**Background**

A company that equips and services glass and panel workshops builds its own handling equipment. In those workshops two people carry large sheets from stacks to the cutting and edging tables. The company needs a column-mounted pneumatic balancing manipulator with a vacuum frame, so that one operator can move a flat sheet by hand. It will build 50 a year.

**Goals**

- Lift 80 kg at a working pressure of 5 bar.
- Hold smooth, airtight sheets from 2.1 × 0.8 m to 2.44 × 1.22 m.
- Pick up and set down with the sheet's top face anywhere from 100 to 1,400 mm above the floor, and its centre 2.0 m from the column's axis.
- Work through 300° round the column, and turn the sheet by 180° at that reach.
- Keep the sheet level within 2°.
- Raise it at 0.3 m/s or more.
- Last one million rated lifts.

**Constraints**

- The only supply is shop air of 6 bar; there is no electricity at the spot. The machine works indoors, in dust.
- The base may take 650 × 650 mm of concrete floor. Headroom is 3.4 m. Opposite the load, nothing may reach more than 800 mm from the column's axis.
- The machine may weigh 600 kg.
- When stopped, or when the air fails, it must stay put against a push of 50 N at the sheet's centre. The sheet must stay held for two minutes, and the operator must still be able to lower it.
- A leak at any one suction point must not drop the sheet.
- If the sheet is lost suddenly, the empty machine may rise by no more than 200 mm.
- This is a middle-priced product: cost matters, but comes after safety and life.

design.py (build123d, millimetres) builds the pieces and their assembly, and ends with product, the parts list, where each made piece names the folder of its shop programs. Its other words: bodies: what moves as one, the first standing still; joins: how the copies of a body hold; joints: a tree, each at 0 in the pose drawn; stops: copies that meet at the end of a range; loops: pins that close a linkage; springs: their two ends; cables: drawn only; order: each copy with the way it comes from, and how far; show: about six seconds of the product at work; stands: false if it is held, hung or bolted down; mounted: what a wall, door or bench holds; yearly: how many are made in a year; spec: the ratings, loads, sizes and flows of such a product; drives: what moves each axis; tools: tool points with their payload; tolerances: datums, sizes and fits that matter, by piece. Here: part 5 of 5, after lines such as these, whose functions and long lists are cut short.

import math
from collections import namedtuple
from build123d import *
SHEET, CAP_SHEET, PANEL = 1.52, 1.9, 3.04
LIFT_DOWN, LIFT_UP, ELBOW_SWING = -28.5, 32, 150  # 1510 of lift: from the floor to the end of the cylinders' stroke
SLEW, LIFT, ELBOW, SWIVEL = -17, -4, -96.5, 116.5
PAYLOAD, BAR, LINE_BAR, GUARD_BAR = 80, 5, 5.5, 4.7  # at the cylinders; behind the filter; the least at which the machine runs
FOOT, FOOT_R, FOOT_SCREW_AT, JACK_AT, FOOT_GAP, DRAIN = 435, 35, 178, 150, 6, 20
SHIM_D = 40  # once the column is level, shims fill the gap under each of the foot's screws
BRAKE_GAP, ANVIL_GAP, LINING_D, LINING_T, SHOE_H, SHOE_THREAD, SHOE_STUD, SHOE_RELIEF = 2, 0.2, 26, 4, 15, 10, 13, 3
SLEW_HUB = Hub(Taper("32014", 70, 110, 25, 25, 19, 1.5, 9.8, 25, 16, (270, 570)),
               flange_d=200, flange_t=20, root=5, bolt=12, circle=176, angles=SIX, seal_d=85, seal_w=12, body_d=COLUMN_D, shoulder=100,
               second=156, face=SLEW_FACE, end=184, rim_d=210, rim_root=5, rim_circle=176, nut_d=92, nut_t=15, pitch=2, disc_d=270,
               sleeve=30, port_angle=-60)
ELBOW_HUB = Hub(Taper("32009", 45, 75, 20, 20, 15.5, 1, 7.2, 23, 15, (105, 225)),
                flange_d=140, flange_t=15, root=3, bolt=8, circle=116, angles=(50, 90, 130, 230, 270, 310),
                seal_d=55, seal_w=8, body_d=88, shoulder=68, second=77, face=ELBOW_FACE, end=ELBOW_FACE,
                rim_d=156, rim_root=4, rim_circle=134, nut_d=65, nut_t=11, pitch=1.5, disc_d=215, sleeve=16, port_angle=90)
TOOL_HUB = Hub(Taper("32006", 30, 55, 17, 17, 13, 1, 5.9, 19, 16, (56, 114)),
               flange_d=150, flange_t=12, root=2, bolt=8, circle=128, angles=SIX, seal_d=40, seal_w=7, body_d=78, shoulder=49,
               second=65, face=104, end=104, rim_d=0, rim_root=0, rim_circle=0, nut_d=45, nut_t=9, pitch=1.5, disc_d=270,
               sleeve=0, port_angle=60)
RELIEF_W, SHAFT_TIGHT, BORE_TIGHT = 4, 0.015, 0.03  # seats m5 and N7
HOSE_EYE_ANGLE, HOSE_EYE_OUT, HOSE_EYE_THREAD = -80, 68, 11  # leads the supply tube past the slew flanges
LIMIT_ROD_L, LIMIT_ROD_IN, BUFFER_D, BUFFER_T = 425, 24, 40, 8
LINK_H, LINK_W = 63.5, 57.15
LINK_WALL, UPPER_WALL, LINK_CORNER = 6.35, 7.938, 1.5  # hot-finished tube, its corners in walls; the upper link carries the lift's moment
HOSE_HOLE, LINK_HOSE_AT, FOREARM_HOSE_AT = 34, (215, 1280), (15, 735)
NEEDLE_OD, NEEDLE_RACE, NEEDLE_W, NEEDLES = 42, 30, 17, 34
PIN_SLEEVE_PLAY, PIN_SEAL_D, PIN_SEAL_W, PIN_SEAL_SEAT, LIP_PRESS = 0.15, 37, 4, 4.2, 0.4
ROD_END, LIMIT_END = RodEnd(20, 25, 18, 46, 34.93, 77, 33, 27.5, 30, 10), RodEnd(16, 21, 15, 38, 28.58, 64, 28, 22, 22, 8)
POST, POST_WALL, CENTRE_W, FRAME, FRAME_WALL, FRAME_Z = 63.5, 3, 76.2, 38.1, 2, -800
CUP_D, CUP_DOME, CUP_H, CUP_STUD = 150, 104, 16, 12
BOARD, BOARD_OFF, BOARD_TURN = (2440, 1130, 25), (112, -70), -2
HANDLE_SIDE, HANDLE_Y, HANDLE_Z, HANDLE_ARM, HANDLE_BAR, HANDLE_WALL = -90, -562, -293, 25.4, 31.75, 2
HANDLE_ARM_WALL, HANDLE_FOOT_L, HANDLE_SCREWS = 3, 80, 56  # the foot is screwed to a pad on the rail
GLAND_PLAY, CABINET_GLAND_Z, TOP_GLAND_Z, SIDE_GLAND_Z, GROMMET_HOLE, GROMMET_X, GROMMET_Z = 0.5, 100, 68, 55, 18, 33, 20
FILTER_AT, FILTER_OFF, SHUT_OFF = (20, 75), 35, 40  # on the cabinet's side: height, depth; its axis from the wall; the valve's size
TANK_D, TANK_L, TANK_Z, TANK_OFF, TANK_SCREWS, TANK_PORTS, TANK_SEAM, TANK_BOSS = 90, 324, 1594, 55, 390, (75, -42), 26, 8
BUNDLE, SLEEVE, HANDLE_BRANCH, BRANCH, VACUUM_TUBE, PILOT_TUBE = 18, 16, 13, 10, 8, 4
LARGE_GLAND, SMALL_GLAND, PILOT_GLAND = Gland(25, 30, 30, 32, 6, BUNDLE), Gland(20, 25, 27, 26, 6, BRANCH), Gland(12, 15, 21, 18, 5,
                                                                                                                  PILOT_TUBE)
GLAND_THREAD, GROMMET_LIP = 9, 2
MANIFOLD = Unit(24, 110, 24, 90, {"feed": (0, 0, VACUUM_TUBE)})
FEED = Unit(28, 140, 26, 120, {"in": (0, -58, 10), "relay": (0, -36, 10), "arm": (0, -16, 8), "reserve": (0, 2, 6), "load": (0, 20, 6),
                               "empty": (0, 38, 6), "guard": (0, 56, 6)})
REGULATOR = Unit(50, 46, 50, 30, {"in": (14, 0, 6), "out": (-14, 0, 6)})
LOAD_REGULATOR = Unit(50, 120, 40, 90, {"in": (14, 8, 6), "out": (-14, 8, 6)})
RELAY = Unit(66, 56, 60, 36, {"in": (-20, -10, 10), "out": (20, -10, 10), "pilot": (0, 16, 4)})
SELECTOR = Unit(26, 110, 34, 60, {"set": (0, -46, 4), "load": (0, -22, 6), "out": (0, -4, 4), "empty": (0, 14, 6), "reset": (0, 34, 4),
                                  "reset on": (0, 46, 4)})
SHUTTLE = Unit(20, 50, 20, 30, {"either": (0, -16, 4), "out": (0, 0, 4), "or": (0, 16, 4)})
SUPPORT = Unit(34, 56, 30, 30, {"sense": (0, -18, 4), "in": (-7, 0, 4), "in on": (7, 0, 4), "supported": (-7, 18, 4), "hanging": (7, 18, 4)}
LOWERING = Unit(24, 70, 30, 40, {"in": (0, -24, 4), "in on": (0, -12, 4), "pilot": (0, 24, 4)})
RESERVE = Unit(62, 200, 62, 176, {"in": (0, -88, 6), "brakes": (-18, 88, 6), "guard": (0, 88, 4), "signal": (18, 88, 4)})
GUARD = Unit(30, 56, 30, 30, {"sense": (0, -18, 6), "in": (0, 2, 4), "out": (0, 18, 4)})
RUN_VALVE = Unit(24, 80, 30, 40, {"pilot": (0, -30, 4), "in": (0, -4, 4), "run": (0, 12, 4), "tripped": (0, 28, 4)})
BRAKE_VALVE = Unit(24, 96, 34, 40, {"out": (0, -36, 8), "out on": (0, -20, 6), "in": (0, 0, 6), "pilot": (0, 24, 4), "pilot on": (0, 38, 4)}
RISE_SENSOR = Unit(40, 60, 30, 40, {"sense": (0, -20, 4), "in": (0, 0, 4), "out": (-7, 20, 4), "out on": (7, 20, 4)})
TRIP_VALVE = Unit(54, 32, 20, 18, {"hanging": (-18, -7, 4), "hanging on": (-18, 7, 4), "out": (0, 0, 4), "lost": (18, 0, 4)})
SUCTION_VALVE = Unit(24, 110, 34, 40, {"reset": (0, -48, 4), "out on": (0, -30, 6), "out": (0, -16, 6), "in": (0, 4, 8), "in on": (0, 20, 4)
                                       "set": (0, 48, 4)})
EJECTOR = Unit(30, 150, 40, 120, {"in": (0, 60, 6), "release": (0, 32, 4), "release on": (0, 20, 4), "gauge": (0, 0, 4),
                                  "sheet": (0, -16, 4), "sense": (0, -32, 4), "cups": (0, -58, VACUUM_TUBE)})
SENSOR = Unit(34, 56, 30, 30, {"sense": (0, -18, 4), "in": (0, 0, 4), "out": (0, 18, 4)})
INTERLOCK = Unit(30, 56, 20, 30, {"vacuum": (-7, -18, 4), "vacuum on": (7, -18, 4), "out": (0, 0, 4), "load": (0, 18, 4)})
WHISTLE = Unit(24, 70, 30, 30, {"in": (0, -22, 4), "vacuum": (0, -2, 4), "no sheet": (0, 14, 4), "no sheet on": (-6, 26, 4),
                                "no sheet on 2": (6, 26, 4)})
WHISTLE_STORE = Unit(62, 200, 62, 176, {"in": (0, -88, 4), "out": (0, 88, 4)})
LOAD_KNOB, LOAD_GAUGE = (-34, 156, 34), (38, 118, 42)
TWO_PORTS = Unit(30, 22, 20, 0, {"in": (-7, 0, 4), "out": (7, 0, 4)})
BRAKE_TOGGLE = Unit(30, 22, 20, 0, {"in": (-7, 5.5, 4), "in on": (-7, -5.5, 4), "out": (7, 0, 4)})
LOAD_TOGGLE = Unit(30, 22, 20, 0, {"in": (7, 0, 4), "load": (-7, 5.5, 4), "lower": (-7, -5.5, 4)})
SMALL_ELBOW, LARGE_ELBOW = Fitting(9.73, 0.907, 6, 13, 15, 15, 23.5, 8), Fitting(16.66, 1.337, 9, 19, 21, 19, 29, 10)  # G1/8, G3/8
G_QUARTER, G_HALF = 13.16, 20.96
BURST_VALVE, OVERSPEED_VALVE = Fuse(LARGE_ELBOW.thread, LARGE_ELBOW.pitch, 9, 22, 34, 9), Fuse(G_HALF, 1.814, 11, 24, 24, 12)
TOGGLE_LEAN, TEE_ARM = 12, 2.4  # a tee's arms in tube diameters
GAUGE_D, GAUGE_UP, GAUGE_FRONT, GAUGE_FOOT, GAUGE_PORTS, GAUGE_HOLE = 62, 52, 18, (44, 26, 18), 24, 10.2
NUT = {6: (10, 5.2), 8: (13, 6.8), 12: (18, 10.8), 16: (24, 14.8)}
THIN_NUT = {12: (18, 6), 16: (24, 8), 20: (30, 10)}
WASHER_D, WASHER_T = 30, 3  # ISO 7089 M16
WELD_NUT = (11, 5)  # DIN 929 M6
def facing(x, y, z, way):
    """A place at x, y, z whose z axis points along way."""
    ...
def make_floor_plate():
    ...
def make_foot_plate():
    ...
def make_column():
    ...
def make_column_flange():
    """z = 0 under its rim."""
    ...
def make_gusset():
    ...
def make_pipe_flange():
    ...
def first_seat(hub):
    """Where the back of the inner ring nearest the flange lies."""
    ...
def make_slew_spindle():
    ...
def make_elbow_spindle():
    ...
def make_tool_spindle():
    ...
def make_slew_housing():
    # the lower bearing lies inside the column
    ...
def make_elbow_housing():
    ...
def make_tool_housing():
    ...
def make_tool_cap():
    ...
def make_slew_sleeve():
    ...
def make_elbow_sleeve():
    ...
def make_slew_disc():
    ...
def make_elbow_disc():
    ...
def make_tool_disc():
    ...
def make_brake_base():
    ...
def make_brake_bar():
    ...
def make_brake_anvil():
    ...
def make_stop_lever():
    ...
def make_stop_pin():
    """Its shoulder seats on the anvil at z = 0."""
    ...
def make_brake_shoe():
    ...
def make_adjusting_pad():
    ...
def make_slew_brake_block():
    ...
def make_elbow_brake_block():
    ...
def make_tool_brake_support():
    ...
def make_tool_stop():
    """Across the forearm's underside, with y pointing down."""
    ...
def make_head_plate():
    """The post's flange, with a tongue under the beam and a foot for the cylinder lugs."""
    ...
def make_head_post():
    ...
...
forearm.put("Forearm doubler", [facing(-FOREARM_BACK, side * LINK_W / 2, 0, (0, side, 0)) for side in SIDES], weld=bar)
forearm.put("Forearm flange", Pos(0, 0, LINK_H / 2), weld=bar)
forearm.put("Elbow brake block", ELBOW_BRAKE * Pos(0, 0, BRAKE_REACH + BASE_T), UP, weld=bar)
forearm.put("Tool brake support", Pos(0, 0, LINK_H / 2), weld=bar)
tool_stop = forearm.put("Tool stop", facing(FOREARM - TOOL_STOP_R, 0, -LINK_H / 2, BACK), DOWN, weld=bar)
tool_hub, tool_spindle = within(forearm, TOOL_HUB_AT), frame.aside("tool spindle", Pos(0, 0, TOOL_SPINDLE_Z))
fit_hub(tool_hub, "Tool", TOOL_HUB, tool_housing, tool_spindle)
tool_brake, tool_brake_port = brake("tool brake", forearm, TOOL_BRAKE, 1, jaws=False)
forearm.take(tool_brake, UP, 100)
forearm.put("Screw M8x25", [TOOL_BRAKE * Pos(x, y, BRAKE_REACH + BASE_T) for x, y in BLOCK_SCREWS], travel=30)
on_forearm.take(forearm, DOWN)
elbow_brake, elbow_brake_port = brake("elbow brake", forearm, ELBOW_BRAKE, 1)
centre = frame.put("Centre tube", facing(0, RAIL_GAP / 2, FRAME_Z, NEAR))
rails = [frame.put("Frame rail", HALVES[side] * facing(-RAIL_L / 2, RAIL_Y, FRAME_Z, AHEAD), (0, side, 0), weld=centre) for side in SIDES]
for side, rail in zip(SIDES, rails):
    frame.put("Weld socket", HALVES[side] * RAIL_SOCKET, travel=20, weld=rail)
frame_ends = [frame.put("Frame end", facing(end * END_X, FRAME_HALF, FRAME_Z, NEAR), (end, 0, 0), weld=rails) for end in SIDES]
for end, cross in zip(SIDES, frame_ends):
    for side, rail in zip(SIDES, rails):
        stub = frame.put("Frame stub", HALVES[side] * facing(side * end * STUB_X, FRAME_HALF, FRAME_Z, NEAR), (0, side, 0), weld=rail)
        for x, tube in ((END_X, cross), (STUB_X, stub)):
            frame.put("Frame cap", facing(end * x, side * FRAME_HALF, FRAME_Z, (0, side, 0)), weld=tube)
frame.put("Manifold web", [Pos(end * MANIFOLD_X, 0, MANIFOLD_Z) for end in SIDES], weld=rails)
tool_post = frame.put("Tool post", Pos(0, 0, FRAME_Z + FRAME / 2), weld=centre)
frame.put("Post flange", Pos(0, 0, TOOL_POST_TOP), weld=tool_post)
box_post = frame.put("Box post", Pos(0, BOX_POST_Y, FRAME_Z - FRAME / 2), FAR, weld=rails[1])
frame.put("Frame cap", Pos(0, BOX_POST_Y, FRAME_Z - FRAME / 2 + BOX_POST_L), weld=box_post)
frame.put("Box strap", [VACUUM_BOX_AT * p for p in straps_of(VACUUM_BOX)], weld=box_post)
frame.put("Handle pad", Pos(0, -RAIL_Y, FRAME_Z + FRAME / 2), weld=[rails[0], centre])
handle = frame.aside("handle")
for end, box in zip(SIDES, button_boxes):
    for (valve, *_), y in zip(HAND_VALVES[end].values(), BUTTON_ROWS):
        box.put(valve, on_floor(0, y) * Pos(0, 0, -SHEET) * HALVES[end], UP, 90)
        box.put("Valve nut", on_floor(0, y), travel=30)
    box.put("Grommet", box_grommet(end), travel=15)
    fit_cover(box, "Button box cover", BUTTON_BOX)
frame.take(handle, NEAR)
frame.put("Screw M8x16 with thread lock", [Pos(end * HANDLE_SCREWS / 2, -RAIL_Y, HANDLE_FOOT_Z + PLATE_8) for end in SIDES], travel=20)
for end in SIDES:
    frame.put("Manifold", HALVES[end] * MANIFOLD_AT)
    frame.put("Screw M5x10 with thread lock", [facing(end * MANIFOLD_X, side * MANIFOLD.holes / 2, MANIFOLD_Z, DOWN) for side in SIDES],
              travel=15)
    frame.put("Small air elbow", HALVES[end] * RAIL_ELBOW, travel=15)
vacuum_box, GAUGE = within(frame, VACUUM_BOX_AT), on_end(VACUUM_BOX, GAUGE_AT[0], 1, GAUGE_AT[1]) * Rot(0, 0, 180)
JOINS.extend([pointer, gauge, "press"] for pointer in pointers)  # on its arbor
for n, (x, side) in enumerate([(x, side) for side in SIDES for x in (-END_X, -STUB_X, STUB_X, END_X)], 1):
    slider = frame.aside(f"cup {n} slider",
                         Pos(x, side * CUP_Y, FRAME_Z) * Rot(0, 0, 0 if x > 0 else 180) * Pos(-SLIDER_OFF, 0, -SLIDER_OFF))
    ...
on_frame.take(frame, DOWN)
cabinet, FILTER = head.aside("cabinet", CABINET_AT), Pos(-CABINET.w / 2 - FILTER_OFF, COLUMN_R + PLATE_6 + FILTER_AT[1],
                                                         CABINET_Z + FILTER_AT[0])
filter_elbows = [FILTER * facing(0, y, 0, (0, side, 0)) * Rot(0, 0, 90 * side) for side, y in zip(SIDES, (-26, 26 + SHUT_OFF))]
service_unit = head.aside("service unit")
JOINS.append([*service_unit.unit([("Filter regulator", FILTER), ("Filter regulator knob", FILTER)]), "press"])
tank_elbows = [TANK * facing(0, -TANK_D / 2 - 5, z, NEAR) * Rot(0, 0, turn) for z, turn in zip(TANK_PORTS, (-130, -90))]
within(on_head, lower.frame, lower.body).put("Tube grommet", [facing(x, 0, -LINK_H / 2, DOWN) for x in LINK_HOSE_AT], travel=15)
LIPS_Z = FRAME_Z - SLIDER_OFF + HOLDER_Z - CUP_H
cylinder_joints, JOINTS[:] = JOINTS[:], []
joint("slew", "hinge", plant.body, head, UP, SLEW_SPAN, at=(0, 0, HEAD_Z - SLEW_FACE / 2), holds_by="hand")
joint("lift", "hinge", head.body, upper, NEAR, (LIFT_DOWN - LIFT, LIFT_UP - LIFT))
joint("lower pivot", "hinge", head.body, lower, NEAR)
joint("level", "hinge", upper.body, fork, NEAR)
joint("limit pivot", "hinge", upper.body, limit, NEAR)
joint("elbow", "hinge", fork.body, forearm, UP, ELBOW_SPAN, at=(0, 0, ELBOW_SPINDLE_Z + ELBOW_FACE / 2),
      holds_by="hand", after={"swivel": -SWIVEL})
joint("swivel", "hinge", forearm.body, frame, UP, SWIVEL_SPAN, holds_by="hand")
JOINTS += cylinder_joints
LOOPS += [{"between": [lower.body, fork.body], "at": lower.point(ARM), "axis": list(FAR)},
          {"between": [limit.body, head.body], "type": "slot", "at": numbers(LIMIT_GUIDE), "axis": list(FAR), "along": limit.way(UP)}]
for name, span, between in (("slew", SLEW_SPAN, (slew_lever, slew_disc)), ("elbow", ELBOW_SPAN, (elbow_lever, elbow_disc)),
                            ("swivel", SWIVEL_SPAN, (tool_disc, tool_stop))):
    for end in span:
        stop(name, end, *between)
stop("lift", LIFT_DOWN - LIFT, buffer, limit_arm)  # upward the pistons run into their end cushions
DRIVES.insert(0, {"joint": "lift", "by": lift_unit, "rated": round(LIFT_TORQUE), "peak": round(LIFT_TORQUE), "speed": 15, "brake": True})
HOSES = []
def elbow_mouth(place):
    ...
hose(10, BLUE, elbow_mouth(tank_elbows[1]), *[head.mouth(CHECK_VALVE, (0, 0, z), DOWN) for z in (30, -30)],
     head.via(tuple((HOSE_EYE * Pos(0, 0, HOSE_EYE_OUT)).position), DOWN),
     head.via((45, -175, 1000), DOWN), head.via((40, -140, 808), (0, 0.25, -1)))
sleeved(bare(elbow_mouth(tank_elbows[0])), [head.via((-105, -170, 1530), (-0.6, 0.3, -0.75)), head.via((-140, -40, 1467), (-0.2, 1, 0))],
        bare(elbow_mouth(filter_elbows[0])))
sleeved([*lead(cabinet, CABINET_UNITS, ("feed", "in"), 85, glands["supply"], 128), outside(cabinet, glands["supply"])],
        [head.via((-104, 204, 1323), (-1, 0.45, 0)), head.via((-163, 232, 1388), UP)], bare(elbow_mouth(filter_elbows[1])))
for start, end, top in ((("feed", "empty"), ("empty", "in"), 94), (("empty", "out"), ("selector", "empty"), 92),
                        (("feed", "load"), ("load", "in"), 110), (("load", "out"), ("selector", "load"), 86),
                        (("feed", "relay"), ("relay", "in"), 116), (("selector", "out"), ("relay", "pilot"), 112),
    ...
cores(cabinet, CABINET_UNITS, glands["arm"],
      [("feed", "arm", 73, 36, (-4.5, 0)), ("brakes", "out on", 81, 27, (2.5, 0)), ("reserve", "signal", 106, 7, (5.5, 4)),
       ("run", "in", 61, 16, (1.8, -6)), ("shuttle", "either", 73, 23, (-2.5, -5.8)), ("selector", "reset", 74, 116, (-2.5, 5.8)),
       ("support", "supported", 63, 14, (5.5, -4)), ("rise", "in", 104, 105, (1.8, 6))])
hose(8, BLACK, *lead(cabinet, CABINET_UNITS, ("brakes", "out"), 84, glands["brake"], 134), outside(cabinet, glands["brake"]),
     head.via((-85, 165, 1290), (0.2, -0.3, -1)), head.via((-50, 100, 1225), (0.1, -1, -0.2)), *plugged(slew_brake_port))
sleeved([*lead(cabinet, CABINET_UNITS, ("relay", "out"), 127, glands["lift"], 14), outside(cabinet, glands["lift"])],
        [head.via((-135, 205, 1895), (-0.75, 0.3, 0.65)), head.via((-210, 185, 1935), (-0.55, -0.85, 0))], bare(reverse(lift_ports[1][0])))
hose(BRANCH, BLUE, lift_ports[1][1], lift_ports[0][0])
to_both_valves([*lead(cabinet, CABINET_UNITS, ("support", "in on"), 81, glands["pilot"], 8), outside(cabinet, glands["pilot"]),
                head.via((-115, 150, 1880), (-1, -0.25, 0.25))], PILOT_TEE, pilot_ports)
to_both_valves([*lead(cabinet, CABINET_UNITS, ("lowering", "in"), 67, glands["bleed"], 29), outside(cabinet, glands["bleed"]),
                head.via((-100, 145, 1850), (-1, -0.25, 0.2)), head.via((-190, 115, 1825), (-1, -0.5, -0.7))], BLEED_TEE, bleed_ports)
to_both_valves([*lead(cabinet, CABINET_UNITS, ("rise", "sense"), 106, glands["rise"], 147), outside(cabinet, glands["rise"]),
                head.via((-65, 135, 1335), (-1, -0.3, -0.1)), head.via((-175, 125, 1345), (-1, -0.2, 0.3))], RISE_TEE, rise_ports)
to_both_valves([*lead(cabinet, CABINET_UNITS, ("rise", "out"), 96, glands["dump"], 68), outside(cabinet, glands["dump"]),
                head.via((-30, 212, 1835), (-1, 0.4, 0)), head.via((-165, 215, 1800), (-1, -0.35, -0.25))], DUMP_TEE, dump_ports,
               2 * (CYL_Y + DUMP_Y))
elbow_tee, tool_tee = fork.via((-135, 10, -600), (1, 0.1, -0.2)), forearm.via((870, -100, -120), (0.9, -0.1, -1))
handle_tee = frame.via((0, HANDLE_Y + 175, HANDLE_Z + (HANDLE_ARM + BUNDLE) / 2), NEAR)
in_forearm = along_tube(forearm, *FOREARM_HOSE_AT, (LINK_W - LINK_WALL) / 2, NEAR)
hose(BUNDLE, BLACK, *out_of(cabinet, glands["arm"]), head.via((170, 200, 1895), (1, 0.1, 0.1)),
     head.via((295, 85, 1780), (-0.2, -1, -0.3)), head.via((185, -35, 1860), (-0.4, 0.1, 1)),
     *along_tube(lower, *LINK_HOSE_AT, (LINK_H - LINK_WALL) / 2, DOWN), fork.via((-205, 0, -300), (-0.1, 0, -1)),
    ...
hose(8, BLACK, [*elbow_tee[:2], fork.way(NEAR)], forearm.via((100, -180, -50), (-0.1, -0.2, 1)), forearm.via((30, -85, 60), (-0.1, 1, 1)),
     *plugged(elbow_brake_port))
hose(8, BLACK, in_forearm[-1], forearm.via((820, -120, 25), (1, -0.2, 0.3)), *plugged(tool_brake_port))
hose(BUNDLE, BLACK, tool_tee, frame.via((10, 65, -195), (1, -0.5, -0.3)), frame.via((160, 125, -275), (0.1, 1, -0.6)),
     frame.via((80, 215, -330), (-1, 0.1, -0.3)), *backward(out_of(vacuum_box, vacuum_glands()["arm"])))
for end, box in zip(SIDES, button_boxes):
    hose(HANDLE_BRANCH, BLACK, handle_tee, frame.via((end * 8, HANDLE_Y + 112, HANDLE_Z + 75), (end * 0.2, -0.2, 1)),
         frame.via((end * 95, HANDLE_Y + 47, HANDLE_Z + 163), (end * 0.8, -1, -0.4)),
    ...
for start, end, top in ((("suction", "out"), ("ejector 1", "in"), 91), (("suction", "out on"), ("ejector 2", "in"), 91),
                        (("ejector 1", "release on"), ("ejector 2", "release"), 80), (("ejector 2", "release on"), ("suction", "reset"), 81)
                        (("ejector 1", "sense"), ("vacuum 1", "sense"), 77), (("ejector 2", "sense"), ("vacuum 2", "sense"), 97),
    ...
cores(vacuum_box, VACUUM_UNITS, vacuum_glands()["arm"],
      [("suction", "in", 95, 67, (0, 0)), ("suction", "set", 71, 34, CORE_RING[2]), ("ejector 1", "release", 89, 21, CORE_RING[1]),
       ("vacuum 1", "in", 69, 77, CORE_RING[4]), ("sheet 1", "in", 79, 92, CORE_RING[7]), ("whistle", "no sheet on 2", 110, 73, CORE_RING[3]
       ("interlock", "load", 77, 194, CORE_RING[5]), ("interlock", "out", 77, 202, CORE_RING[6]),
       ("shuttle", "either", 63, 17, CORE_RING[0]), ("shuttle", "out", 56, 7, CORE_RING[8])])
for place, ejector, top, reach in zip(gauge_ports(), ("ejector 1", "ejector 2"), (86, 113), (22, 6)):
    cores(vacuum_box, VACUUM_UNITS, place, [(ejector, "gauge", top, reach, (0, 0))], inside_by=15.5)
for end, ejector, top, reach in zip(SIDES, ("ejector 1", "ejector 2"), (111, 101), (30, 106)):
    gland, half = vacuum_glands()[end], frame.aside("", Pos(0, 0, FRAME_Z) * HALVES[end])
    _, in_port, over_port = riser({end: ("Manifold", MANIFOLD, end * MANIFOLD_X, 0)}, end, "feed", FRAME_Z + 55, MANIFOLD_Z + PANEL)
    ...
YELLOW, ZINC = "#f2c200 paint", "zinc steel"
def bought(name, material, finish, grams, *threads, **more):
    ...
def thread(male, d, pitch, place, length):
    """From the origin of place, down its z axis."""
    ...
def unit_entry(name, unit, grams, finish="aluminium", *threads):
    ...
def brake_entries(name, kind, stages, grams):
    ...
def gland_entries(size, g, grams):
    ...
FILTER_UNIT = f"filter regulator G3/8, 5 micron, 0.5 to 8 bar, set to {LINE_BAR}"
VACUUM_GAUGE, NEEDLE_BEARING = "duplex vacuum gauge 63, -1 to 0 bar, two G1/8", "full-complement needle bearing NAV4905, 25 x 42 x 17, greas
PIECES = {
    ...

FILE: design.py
    "Branch tee": bought(f"push-in branch tee G3/8, tube {BRANCH}", "brass", "nickel", 70,
                         thread(True, LARGE_ELBOW.thread, LARGE_ELBOW.pitch, HERE, LARGE_ELBOW.length)),
    "Silencer": bought("sintered silencer G1/2", "brass", "nickel", 70, thread(True, G_HALF, 1.814, HERE, 11)),
    **brake_entries("Brake", "compact air cylinder ISO 21287", 1, (520, 170)),
    **brake_entries("Tandem brake", "two-stage (tandem) short-stroke air cylinder", 2, (530, 210)),
    "Brake lining": bought(f"friction pad {LINING_D} x {LINING_T}, coefficient 0.45", "phenolic", "dark grey plastic", 4),
    **{f"{name} air elbow": bought(f"push-in elbow {size}, tube {f.tube}", "brass", "nickel", grams,
                                   thread(True, f.thread, f.pitch, HERE, f.length))
       for name, size, f, grams in (("Small", "G1/8", SMALL_ELBOW, 18), ("Large", "G3/8", LARGE_ELBOW, 55))},
    "Air tank": bought("air reservoir 1.7 l, 16 bar, with bracket", "steel", YELLOW, 2900,
                       *[thread(False, LARGE_ELBOW.thread, LARGE_ELBOW.pitch, facing(0, -TANK_D / 2 - 5, z, NEAR), 10)
                         for z in TANK_PORTS], thread(False, G_QUARTER, 1.337, facing(0, 0, -TANK_L / 2 - TANK_BOSS, DOWN), 11)),
    "Drain cock": bought("angle drain cock G1/4", "brass", "nickel", 110, thread(True, G_QUARTER, 1.337, HERE, 9)),
    "Check valve": bought("in-line check valve, tube 10", "brass", "nickel", 90),
    "Filter regulator": bought(FILTER_UNIT, "aluminium", "aluminium", 380,
                               *[thread(False, 5, 0.8, facing(FILTER_OFF, y, 25, AHEAD), 12) for y in (-16, 16)],
                               *[thread(False, LARGE_ELBOW.thread, LARGE_ELBOW.pitch, facing(0, side * 26, 0, (0, side, 0)), 12)
                                 for side in SIDES], thread(False, SMALL_ELBOW.thread, SMALL_ELBOW.pitch, facing(-22, 0, 0, BACK), 10)),
    "Pressure gauge": bought("pressure gauge 40, 0 to 10 bar, back entry G1/8", "ABS", "black plastic", 55,
                             thread(True, SMALL_ELBOW.thread, SMALL_ELBOW.pitch, HERE, 8)),
    "Shut-off valve": bought("hand shut-off valve 3/2, G3/8, exhausting, for a padlock", "aluminium", "aluminium", 180,
                             thread(True, LARGE_ELBOW.thread, LARGE_ELBOW.pitch, HERE, LARGE_ELBOW.length),
                             thread(False, LARGE_ELBOW.thread, LARGE_ELBOW.pitch, Pos(0, 0, SHUT_OFF), 12)),
    "Filter regulator knob": bought(FILTER_UNIT, "acetal", "black plastic", 40),
    "Manifold": unit_entry("push-in manifold, 6 ports, tube 8", MANIFOLD, 150),
    "Air manifold": unit_entry("push-in manifold, 7 ports, tubes 10 to 6", FEED, 220),
    "Regulator": unit_entry("precision regulator with gauge, 0.1 to 8 bar, tube 6", REGULATOR, 350),
    "Load regulator": unit_entry(f"precision regulator, 0.1 to {BAR} bar, tube 6, with a locking knob and a gauge stem", LOAD_REGULATOR, 620,
                                 "aluminium", thread(False, SMALL_ELBOW.thread, SMALL_ELBOW.pitch, Pos(0, *LOAD_GAUGE[:2]), 10)),
    "Relay": unit_entry("pilot-operated precision regulator 1:1, with a check fitting and a throttle at its inlet, and a throttled exhaust", RELAY, 660),
    "Selector": unit_entry("double-piloted universal valve 3/2, bistable, reset dominant, tube 6", SELECTOR, 200, "light grey paint"),
    "Shuttle valve": unit_entry("shuttle valve, tube 4", SHUTTLE, 40),
    "Lowering valve": unit_entry("air-piloted valve 2/2, normally shut, with a relief valve of 2.3 bar in its exhaust, tube 4",
                                 LOWERING, 120, "light grey paint"),
    "Brake valve": unit_entry("air-piloted valve 3/2, normally open, with a check fitting at its inlet, tube 6", BRAKE_VALVE, 180, "light grey paint"),
    **{name: unit_entry("aluminium air reservoir 0.5 l, 10 bar, with a check fitting at its inlet and a manual bleed", unit, 480)
       for name, unit in (("Air reserve", RESERVE), ("Whistle reserve", WHISTLE_STORE))},
    "Pressure guard": unit_entry(f"pressure-operated valve 3/2, normally open, set to shut above {GUARD_BAR} bar", GUARD, 110),
    "Run valve": unit_entry("air-piloted valve 5/2 with spring return, tube 4", RUN_VALVE, 130, "light grey paint"),
    "Support sensor": unit_entry("pressure-operated valve 5/2, set to switch 0.2 bar above the empty balance", SUPPORT, 110),
    "Suction valve": unit_entry("double-piloted valve 3/2, bistable, tube 8", SUCTION_VALVE, 190, "light grey paint"),
    "Vacuum valve": unit_entry("vacuum-operated valve 3/2, normally shut, opens at -0.6 bar", SENSOR, 90, "black plastic"),
    "Sheet sensor": unit_entry("vacuum-operated valve 3/2, normally open, shuts at -0.35 bar", SENSOR, 90, "black plastic"),
    "Rise sensor": unit_entry("diaphragm amplifier valve 3/2, normally shut, opens at 3 mbar, bears 6 bar, tube 4", RISE_SENSOR, 130),
    "Trip valve": unit_entry("two-pressure (AND) valve, flat body, tube 4", TRIP_VALVE, 50),
    "Load interlock": unit_entry("two-pressure (AND) valve, tube 4", INTERLOCK, 50),
    "Whistle valve": unit_entry("valve 2/2, normally open, shut by either of two pilots, with a whistle of 90 dB at 12 Nl/min", WHISTLE, 110, "light grey paint"),
    "Ejector": unit_entry("multi-stage ejector with filter, check valve, air-saving cut-off at -0.8 bar, piloted release and silencer, 100 l/min",
                          EJECTOR, 450, "light grey plastic"),
    **{name: bought(f"toggle valve {kind}, panel thread M12 x 0.75", "brass", "nickel", 45, thread(True, 12, 0.75, OVER, 10))
       for name, kind in (("Brake toggle", "3/2 with detent and twin inlet"), ("Load toggle", "5/3, sprung to its vented centre"),
                          ("Suction toggle", "3/2 with spring return"))},
    "Pilot tee": bought(f"push-in tee, tube {PILOT_TUBE}", "acetal", "black plastic", 4),
    "Button valve": bought("push-button valve 3/2, panel thread M12 x 0.75", "brass", "nickel", 45, thread(True, 12, 0.75, OVER, 10)),
    "Valve nut": bought("panel nut M12 x 0.75", "brass", "nickel", 1.4, thread(False, 12, 0.75, OVER, 3)),
    **gland_entries("Large", LARGE_GLAND, 18), **gland_entries("Small", SMALL_GLAND, 13), **gland_entries("Pilot", PILOT_GLAND, 4),
    "Grommet": bought(f"rubber grommet {GROMMET_HOLE - 2 * GROMMET_LIP} x {GROMMET_HOLE}", "rubber", "black rubber", 1),
    "Tube grommet": bought(f"rubber grommet {HOSE_HOLE - 2 * GROMMET_LIP} x {HOSE_HOLE}", "rubber", "black rubber", 3),
    "Frame tie": bought("cable tie 200 x 4.8", "PA6", "white plastic", 1.3),
    "Handle tie": bought("cable tie 160 x 4.8", "PA6", "white plastic", 1.1),
    "Hose eye": bought("hose guide eye 12, M8 x 70", "steel", ZINC, 50, thread(True, 8, 1.25, HERE, HOSE_EYE_THREAD)),
    "Gauge": bought(VACUUM_GAUGE, "stainless steel", "stainless steel", 260,
                    *[thread(True, SMALL_ELBOW.thread, SMALL_ELBOW.pitch, Pos(side * GAUGE_PORTS / 2, 0, 0), 10) for side in SIDES]),
    "Gauge dial": bought(VACUUM_GAUGE, "aluminium", "white paint", 3),
    **{name: bought(VACUUM_GAUGE, "aluminium", "black paint", 0.3) for name in ("Gauge pointer", "Second pointer")},
    "Gauge socket": bought("push-in socket G1/8, tube 4", "brass", "nickel", 14, thread(False, SMALL_ELBOW.thread, SMALL_ELBOW.pitch, OVER, 10)),
    "Suction cup": bought(f"flat suction cup {CUP_D} on an aluminium back, M12", "rubber NBR", "black rubber",
                          220, thread(True, 12, 1.75, OVER, CUP_STUD)),
    "Board": bought(f"faced chipboard {BOARD[0]} x {BOARD[1]} x {BOARD[2]}", "MDF", "#d9d6cc paint", 45000, prop=True),
}


def seats(d, face, *heights):
    """Bearing seats about z are held to 0.03 across, from the face at that height."""
    return {"general": "ISO 2768-mK", "datums": [[d / 2 + 3, 0, face], [(d - BORE_TIGHT) / 2, 0, heights[-1]]],
            "features": [{"at": [(d - BORE_TIGHT) / 2, 0, z], "size": [-0.015, 0.015], "ra": 1.6} for z in heights]}


def placed(name, piece):
    return [place * piece for place in PLACES[name]]


if __name__ == "__main__":
    assembly = Compound(children=[
        *placed("Floor plate", make_floor_plate()),  # Floor plate
        *placed("Foot plate", make_foot_plate()),  # Foot plate
        *placed("Column", make_column()),  # Column
        *placed("Column flange", make_column_flange()),  # Column flange
        *placed("Gusset", make_gusset()),  # Gusset
        *placed("Pipe flange", make_pipe_flange()),  # Pipe flange
        *placed("Slew housing", make_slew_housing()),  # Slew housing
        *placed("Head plate", make_head_plate()),  # Head plate
        *placed("Head post", make_head_post()),  # Head post
        *placed("Beam", make_beam()),  # Beam
        *placed("Cross web", make_cross_web()),  # Cross web
        *placed("Cylinder lug", make_cylinder_lug()),  # Cylinder lug
        *placed("Slew brake block", make_slew_brake_block()),  # Slew brake block
        *placed("Box strap", make_box_strap()),  # Box strap
        *placed("Limit pad", make_limit_pad()),  # Limit pad
        *placed("Limit back", make_limit_back()),  # Limit back
        *placed("Limit arm", make_limit_arm()),  # Limit arm
        *placed("Limit rib", make_limit_rib()),  # Limit rib
        *placed("Fork flange", make_fork_flange()),  # Fork flange
        *placed("Head cheek", make_head_cheek()),  # Head cheek
        *placed("Fork web", make_fork_web()),  # Fork web
        *placed("Fork bridge", make_fork_bridge()),  # Fork bridge
        *placed("Brake base", make_brake_base()),  # Brake base
        *placed("Brake bar", make_brake_bar()),  # Brake bar
        *placed("Upper link", make_upper_link()),  # Upper link
        *placed("Lower link", make_lower_link()),  # Lower link
        *placed("Link eye", make_link_eye()),  # Link eye
        *placed("Tail plate", make_tail_plate()),  # Tail plate
        *placed("Tail sleeve", make_tail_sleeve()),  # Tail sleeve
        *placed("Elbow flange", make_elbow_flange()),  # Elbow flange
        *placed("Elbow cheek", make_elbow_cheek()),  # Elbow cheek
        *placed("Elbow housing", make_elbow_housing()),  # Elbow housing
        *placed("Forearm", make_forearm()),  # Forearm
        *placed("Forearm saddle", make_forearm_saddle()),  # Forearm saddle
        *placed("Forearm cap", make_forearm_cap()),  # Forearm cap
        *placed("Forearm doubler", make_forearm_doubler()),  # Forearm doubler
        *placed("Forearm flange", make_forearm_flange()),  # Forearm flange
        *placed("Elbow brake block", make_elbow_brake_block()),  # Elbow brake block
        *placed("Tool brake support", make_tool_brake_support()),  # Tool brake support
        *placed("Tool stop", make_tool_stop()),  # Tool stop
        *placed("Tool housing", make_tool_housing()),  # Tool housing
        *placed("Tool cap", make_tool_cap()),  # Tool cap
        *placed("Post flange", make_post_flange()),  # Post flange
        *placed("Tool post", make_tool_post()),  # Tool post
        *placed("Centre tube", make_centre_tube()),  # Centre tube
        *placed("Frame rail", make_frame_rail()),  # Frame rail
        *placed("Frame end", make_frame_end()),  # Frame end
        *placed("Frame stub", make_frame_stub()),  # Frame stub
        *placed("Frame cap", make_frame_cap()),  # Frame cap
        *placed("Manifold web", make_manifold_web()),  # Manifold web
        *placed("Box post", make_box_post()),  # Box post
        *placed("Handle pad", make_handle_pad()),  # Handle pad
        *placed("Handle foot", make_handle_foot()),  # Handle foot
        *placed("Handle post", make_handle_post()),  # Handle post
        *placed("Handle arm", make_handle_arm()),  # Handle arm
        *placed("Handle bar", make_handle_bar()),  # Handle bar
        *placed("Loop half", make_loop_half()),  # Loop half
        *placed("Box lug", make_box_lug()),  # Box lug
        *placed("Cabinet", make_cabinet()),  # Cabinet
        *placed("Cabinet cover", make_cabinet_cover()),  # Cabinet cover
        *placed("Vacuum box", make_vacuum_box()),  # Vacuum box
        *placed("Vacuum box cover", make_vacuum_box_cover()),  # Vacuum box cover
        *placed("Left button box", make_left_button_box()),  # Left button box
        *placed("Right button box", make_right_button_box()),  # Right button box
        *placed("Button box cover", make_button_box_cover()),  # Button box cover
        *placed("Slew disc", make_slew_disc()),  # Slew disc
        *placed("Elbow disc", make_elbow_disc()),  # Elbow disc
        *placed("Tool disc", make_tool_disc()),  # Tool disc
        *placed("Slew sleeve", make_slew_sleeve()),  # Slew sleeve
        *placed("Elbow sleeve", make_elbow_sleeve()),  # Elbow sleeve
        *placed("Brake anvil", make_brake_anvil()),  # Brake anvil
        *placed("Stop lever", make_stop_lever()),  # Stop lever
        *placed("Stop pin", make_stop_pin()),  # Stop pin
        *placed("Brake shoe", make_brake_shoe()),  # Brake shoe
        *placed("Adjusting pad", make_adjusting_pad()),  # Adjusting pad
        *placed("Pin cap", make_pin_cap()),  # Pin cap
        *placed("Small cap", make_small_cap()),  # Small cap
        *placed("Bearing spacer", make_bearing_spacer()),  # Bearing spacer
        *placed("Outer spacer", make_outer_spacer()),  # Outer spacer
        *placed("Rod end spacer", make_rod_end_spacer()),  # Rod end spacer
        *placed("Limit spacer", make_limit_spacer()),  # Limit spacer
        *placed("Weight shaft", make_weight_shaft()),  # Weight shaft
        *placed("Slider", make_slider()),  # Slider
        *placed("Stem guide", make_stem_guide()),  # Stem guide
        *placed("Cup stem", make_cup_stem()),  # Cup stem
        *placed("Cabinet panel", make_cabinet_panel()),  # Cabinet panel
        *placed("Vacuum panel", make_vacuum_panel()),  # Vacuum panel
        *placed("Slew spindle", make_slew_spindle()),  # Slew spindle
        *placed("Elbow spindle", make_elbow_spindle()),  # Elbow spindle
        *placed("Tool spindle", make_tool_spindle()),  # Tool spindle
        *placed("Head pin", make_head_pin()),  # Head pin
        *placed("Elbow pin", make_elbow_pin()),  # Elbow pin
        *placed("Head pin sleeve", make_head_pin_sleeve()),  # Head pin sleeve
        *placed("Elbow pin sleeve", make_elbow_pin_sleeve()),  # Elbow pin sleeve
        *placed("Tail pin", make_tail_pin()),  # Tail pin
        *placed("Base pin", make_base_pin()),  # Base pin
        *placed("Thrust collar", make_thrust_collar()),  # Thrust collar
        *placed("Thrust washer", make_thrust_washer()),  # Thrust washer
        *placed("Counterweight", make_counterweight()),  # Counterweight
        *placed("Stem spring", make_stem_spring()),  # Stem spring
        *placed("Cup holder", make_cup_holder()),  # Cup holder
        *placed("Anchor stud", make_anchor_stud()),  # Anchor stud
        *placed("Washer M16", make_ring(WASHER_D, 17, WASHER_T)),  # Washer M16
        *placed("Large washer M16", make_ring(50, 17, WASHER_T)),  # Large washer M16
        *placed("Buffer", make_ring(BUFFER_D, LIMIT_END.d - 0.4, BUFFER_T)),  # Buffer
        *placed("Panel stud with thread lock", make_panel_stud()),  # Panel stud with thread lock
        *placed("Limit rod", make_threaded_rod()),  # Limit rod
        *placed("Stop buffer", make_stop_buffer()),  # Stop buffer
        *placed("Dowel", make_dowel()),  # Dowel
        *placed("Port plug", make_port_plug()),  # Port plug
        *placed("Weld socket", make_weld_socket()),  # Weld socket
        *placed("Bolt M12x45", make_hex_bolt(12, 45)),  # Bolt M12x45
        *placed("Levelling screw", make_hex_bolt(12, 45)),  # Levelling screw
        *placed("Bolt M12x50", make_hex_bolt(12, 50)),  # Bolt M12x50
        *placed("Bolt M8x40", make_hex_bolt(8, 40)),  # Bolt M8x40
        *placed("Bolt M8x45", make_hex_bolt(8, 45)),  # Bolt M8x45

        *placed("Foot shim", make_ring(SHIM_D, 17, FOOT_GAP)),  # Foot shim
        *placed("Weld nut M6", make_nut(*WELD_NUT, 6)),  # Weld nut M6
        *placed("Screw M4x16", make_socket_screw(4, 16)),  # Screw M4x16
        *placed("Screw M5x10 with thread lock", make_socket_screw(5, 10)),  # Screw M5x10 with thread lock
        *placed("Screw M8x16 with thread lock", make_socket_screw(8, 16)),  # Screw M8x16 with thread lock
        *placed("Screw M8x25", make_socket_screw(8, 25)),  # Screw M8x25
        *placed("Screw M8x30", make_socket_screw(8, 30)),  # Screw M8x30
        *placed("Screw M10x20", make_socket_screw(10, 20)),  # Screw M10x20
        *placed("Screw M10x25", make_socket_screw(10, 25)),  # Screw M10x25
        *placed("Screw M16x45", make_socket_screw(16, 45)),  # Screw M16x45
        *placed("Screw M16x110", make_socket_screw(16, 110)),  # Screw M16x110
        *placed("Countersunk screw M8x25", make_sunk_screw(25)),  # Countersunk screw M8x25
        *placed("Countersunk screw M8x20 with thread lock", make_sunk_screw(20)),  # Countersunk screw M8x20 with thread lock
        *placed("Cover screw", make_tapping_screw()),  # Cover screw
        *placed("Stop screw", make_tapping_screw()),  # Stop screw
        *placed("Nut M16", make_nut(*NUT[16], 16)),  # Nut M16
        *placed("Thin nut M12", make_nut(*THIN_NUT[12], 12)),  # Thin nut M12
        *placed("Thin nut M16", make_nut(*THIN_NUT[16], 16)),  # Thin nut M16
        *placed("Thin nut M20", make_nut(*THIN_NUT[20], 20)),  # Thin nut M20
        *placed("Lock nut M6", make_lock_nut(6)),  # Lock nut M6
        *placed("Lock nut M8", make_lock_nut(8)),  # Lock nut M8
        *placed("Lock nut M12", make_lock_nut(12)),  # Lock nut M12
        *placed("Lock nut M16", make_lock_nut(16)),  # Lock nut M16
        *placed("Large gland nut", make_nut(LARGE_GLAND.nut_flats, LARGE_GLAND.nut_t, LARGE_GLAND.thread)),  # Large gland nut
        *placed("Small gland nut", make_nut(SMALL_GLAND.nut_flats, SMALL_GLAND.nut_t, SMALL_GLAND.thread)),  # Small gland nut
        *placed("Pilot gland nut", make_nut(PILOT_GLAND.nut_flats, PILOT_GLAND.nut_t, PILOT_GLAND.thread)),  # Pilot gland nut
        *placed("Valve nut", make_nut(14, 3, 12)),  # Valve nut
        *placed("Star knob", make_star_knob()),  # Star knob
        *placed("Grease nipple", make_grease_nipple()),  # Grease nipple
        *placed("Bearing 32014 cup", make_taper_outer(SLEW_HUB.bearing)),  # Bearing 32014 cup
        *placed("Bearing 32014 cone", make_taper_inner(SLEW_HUB.bearing)),  # Bearing 32014 cone
        *placed("Slew seal", make_hub_seal(SLEW_HUB)),  # Slew seal
        *placed("Slew spindle nut", make_spindle_nut(SLEW_HUB)),  # Slew spindle nut
        *placed("Grease cap", make_grease_cap()),  # Grease cap
        *placed("Bearing 32009 cup", make_taper_outer(ELBOW_HUB.bearing)),  # Bearing 32009 cup
        *placed("Bearing 32009 cone", make_taper_inner(ELBOW_HUB.bearing)),  # Bearing 32009 cone
        *placed("Elbow seal", make_hub_seal(ELBOW_HUB)),  # Elbow seal
        *placed("Elbow spindle nut", make_spindle_nut(ELBOW_HUB)),  # Elbow spindle nut
        *placed("Bearing 32006 cup", make_taper_outer(TOOL_HUB.bearing)),  # Bearing 32006 cup
        *placed("Bearing 32006 cone", make_taper_inner(TOOL_HUB.bearing)),  # Bearing 32006 cone
        *placed("Tool seal", make_hub_seal(TOOL_HUB)),  # Tool seal
        *placed("Tool spindle nut", make_spindle_nut(TOOL_HUB)),  # Tool spindle nut
        *placed("Needle bearing", make_needle_outer()),  # Needle bearing
        *placed("Needle inner ring", make_needle_inner()),  # Needle inner ring
        *placed("Pin seal", make_shaft_seal(NEEDLE_RACE, PIN_SEAL_D, PIN_SEAL_W)),  # Pin seal
        *placed("Rod end", make_rod_end(ROD_END)),  # Rod end
        *placed("Rod end ball", make_rod_end_ball(ROD_END)),  # Rod end ball
        *placed("Limit rod end", make_rod_end(LIMIT_END)),  # Limit rod end
        *placed("Limit rod end ball", make_rod_end_ball(LIMIT_END)),  # Limit rod end ball
        *placed("Cylinder barrel", make_cylinder_barrel()),  # Cylinder barrel
        *placed("Cylinder rod", make_cylinder_rod()),  # Cylinder rod
        *placed("Rear eye", make_rear_eye()),  # Rear eye
        *placed("Blocking valve", make_blocking_valve()),  # Blocking valve
        *placed("Burst valve", make_air_fuse(BURST_VALVE)),  # Burst valve
        *placed("Overspeed valve", make_overspeed_valve()),  # Overspeed valve
        *placed("Valve plug", make_valve_plug()),  # Valve plug
        *placed("Dump valve", make_dump_valve()),  # Dump valve
        *placed("Silencer", make_silencer()),  # Silencer
        *placed("Brake cylinder", make_brake_cylinder(1)),  # Brake cylinder
        *placed("Brake piston", make_brake_rod(1)),  # Brake piston
        *placed("Tandem brake cylinder", make_brake_cylinder(2)),  # Tandem brake cylinder
        *placed("Tandem brake piston", make_brake_rod(2)),  # Tandem brake piston
        *placed("Brake lining", make_brake_lining()),  # Brake lining
        *placed("Small air elbow", make_elbow_fitting(SMALL_ELBOW)),  # Small air elbow
        *placed("Large air elbow", make_elbow_fitting(LARGE_ELBOW)),  # Large air elbow
        *placed("Air tank", make_air_tank()),  # Air tank
        *placed("Drain cock", make_drain_cock()),  # Drain cock
        *placed("Check valve", make_check_valve()),  # Check valve
        *placed("Filter regulator", make_filter_body()),  # Filter regulator
        *placed("Filter regulator knob", make_filter_knob()),  # Filter regulator knob
        *placed("Pressure gauge", make_pressure_gauge()),  # Pressure gauge
        *placed("Shut-off valve", make_shut_off_valve()),  # Shut-off valve
        *placed("Manifold", make_manifold()),  # Manifold
        *placed("Air manifold", air_unit(FEED)),  # Air manifold
        *placed("Regulator", make_regulator()),  # Regulator
        *placed("Relay", make_relay()),  # Relay
        *placed("Selector", air_unit(SELECTOR)),  # Selector
        *placed("Load regulator", make_load_regulator()),  # Load regulator
        *placed("Shuttle valve", air_unit(SHUTTLE)),  # Shuttle valve
        *placed("Air reserve", make_reservoir(RESERVE)),  # Air reserve
        *placed("Whistle reserve", make_reservoir(WHISTLE_STORE)),  # Whistle reserve
        *placed("Lowering valve", air_unit(LOWERING)),  # Lowering valve
        *placed("Run valve", air_unit(RUN_VALVE)),  # Run valve
        *placed("Support sensor", air_unit(SUPPORT)),  # Support sensor
        *placed("Brake valve", air_unit(BRAKE_VALVE)),  # Brake valve
        *placed("Suction valve", air_unit(SUCTION_VALVE)),  # Suction valve
        *placed("Pressure guard", air_unit(GUARD)),  # Pressure guard
        *placed("Branch tee", make_branch_tee(LARGE_ELBOW)),  # Branch tee
        *placed("Pilot tee", make_tee(PILOT_TUBE)),  # Pilot tee
        *placed("Vacuum valve", air_unit(SENSOR)),  # Vacuum valve
        *placed("Sheet sensor", air_unit(SENSOR)),  # Sheet sensor
        *placed("Rise sensor", air_unit(RISE_SENSOR)),  # Rise sensor
        *placed("Trip valve", air_unit(TRIP_VALVE)),  # Trip valve
        *placed("Load interlock", air_unit(INTERLOCK)),  # Load interlock
        *placed("Whistle valve", make_whistle_valve()),  # Whistle valve
        *placed("Ejector", make_ejector()),  # Ejector
        *placed("Brake toggle", make_toggle_valve(BRAKE_TOGGLE, TOGGLE_LEAN)),  # Brake toggle
        *placed("Load toggle", make_toggle_valve(LOAD_TOGGLE, 0)),  # Load toggle
        *placed("Suction toggle", make_toggle_valve(TWO_PORTS, TOGGLE_LEAN)),  # Suction toggle
        *placed("Button valve", make_button_valve()),  # Button valve
        *placed("Large gland", make_gland(LARGE_GLAND)),  # Large gland
        *placed("Small gland", make_gland(SMALL_GLAND)),  # Small gland
        *placed("Pilot gland", make_gland(PILOT_GLAND)),  # Pilot gland
        *placed("Grommet", make_grommet(GROMMET_HOLE, SHEET)),  # Grommet
        *placed("Tube grommet", make_grommet(HOSE_HOLE, LINK_WALL)),  # Tube grommet
        *placed("Frame tie", make_cable_tie(FRAME, FRAME_WALL, VACUUM_TUBE)),  # Frame tie
        *placed("Handle tie", make_cable_tie(HANDLE_ARM, HANDLE_ARM_WALL, BUNDLE)),  # Handle tie
        *placed("Hose eye", make_hose_eye()),  # Hose eye
        *placed("Gauge", make_gauge()),  # Gauge
        *placed("Gauge dial", make_gauge_dial()),  # Gauge dial
        *placed("Gauge pointer", make_gauge_pointer()),  # Gauge pointer
        *placed("Second pointer", make_gauge_pointer()),  # Second pointer
        *placed("Gauge socket", make_gauge_socket()),  # Gauge socket
        *placed("Suction cup", make_suction_cup()),  # Suction cup
        *placed("Board", make_board()),  # Board
    ])

product = {
    "name": "Pneumatic balancing manipulator with vacuum sheet frame, 80 kg",
    "yearly": 50,
    "pieces": PIECES,
    "bodies": BODIES,
    "joins": JOINS,  # the welds are MAG: butt welds at the column's neck, the link eyes, the saddle, the mitre and the loop's halves, fillets elsewhere
    "joints": JOINTS,
    "stops": STOPS,
    "loops": LOOPS,
    "springs": SPRINGS,
    "drives": DRIVES,
    "tools": [{"on": "Centre tube-1", "at": frame.point(z=LIPS_Z), "payload_kg": PAYLOAD}],
    # There is no electrical supply. The one rail is shop air of 6 bar, which the filter regulator sets to 5.5; about 700 Nl/min at its peak.
    # Supply: blue tube, check valve, tank with drain cock, filter regulator with gauge, lockable shut-off valve, air manifold.
    # Reserve: 0.5 l behind its own check fitting, after the shut-off valve. It feeds the brake valve and all signal air, and nothing else.
    # Stop: the brake toggle's signal passes the run valve as "run", which holds the blocking valves open and the brake valve shut. Without it
    # the lift is blocked and all three brakes go on, with over 4.7 bar from the reserve.
    # Guard: under 4.7 bar in the manifold it trips the run valve, which then holds itself tripped through the latch's shuttle, for as long as
    # the toggle is at "run". So the machine starts again only when the toggle has been put to "stop" and back.
    # Floating: the relay copies one of two regulators to the cylinders' rod sides, as the selector says. The empty one is set to 2 bar, and the
    # load one to the sheet: 3.4 bar for 45 kg, 4.5 for 80. The operator moves the load by hand. The relay's throttles allow 0.4 m/s up and 0.3 down.
    # Load: a flick of the load toggle passes the interlock only while both vacuum valves have -0.6 bar, and sets the selector.
    # Unload: the toggle's "lower", or "no sheet" from both sheet sensors, resets the selector and opens the lowering valve. That bleeds the
    # cylinders past their blocking valves down to 2.3 bar, so a sheet can be lowered at 0.1 m/s at "stop" and without shop air too.
    # If "lower" is let go while the sheet still hangs, the support sensor sets the selector again, and the sheet floats where it is.
    # Burst hose: the burst valves on the blocking valves shut, and the load sinks at 0.1 m/s.
    # Lost sheet: "no sheet" also feeds the rise sensor, which the pressure before the cap ends' throttles opens at 0.15 m/s of rise. Its "lost"
    # opens the dump valves, which blow the rod sides down to 2.1 bar right at the ports, at "stop" too. With "hanging" it passes the trip valve
    # and trips the run valve as the guard does: the blocking valves shut, the brakes go on, and both stay so. There is no rod lock.
    # A sheet that still hangs sinks and gives no "lost". The empty arm floats under 2.1 bar, so it loses no air and trips nothing.
    # Overspeed: above 0.6 m/s, whatever the cause, the overspeed valves shut the cap ends, whose air brakes the rise.
    # Suction: a flick of the suction toggle sets the suction valve, which feeds both ejectors. Each stops at -0.8 bar behind its check valve.
    # Weak vacuum: the whistle has a reserve of its own, and blows only while a sheet is held with less than -0.6 bar in either circuit.
    # Release: the support sensor passes "run" on as "supported" only when the cylinders are back at the empty pressure, so when the sheet lies
    # on something. Both buttons in series then open the ejectors' release and reset the suction valve.
    # The bundle is a sleeve round single tubes, which with their forks aren't drawn inside it. Along the arm: supply 8, brakes 6, and of 4
    # signal air, run, load, unload, no sheet and supported. To the vacuum box: supply 8, and of 4 signal air twice, load in and out, lower,
    # unload, no sheet, grip and release.
    # To the handle: signal air, run, load, lower, supported, grip and release; one more joins the two buttons
    "cables": HOSES,
    "order": plant.steps,
    "show": [{"move": {"lift": LIFT_DOWN - LIFT + 1}, "seconds": 1.2}, {"move": {"lift": 24}, "seconds": 1.5},
             {"move": {"slew": 70, "elbow": 110, "swivel": -90}, "seconds": 2}, {"move": {"lift": -15}, "seconds": 1.1},
             {"move": {drive["joint"]: BRAKE_GAP for drive in DRIVES[1:]}, "seconds": 0.3}],
    "stands": False,
    "mounted": [floor_plate, *anchors],
    "tolerances": {**{f"{name} housing": seats(hub.bearing.od, hub.end, first_seat(hub), hub.second + 1)
                      for name, hub in (("Slew", SLEW_HUB), ("Elbow", ELBOW_HUB), ("Tool", TOOL_HUB))},
                   "Link eye": seats(NEEDLE_OD, LINK_W / 2, NEEDLE_W)},
    "spec": {"grams": 535000,
             "flows": [{"of": "air", "bar": LINE_BAR, "in": elbow_mouth(tank_elbows[1])[1], "out": elbow_mouth(tank_elbows[0])[1], "bore": 6},
                       {"of": "air", "bar": LINE_BAR, "in": elbow_mouth(filter_elbows[0])[1],
                        "out": elbow_mouth(filter_elbows[1])[1], "bore": 6}]},
}
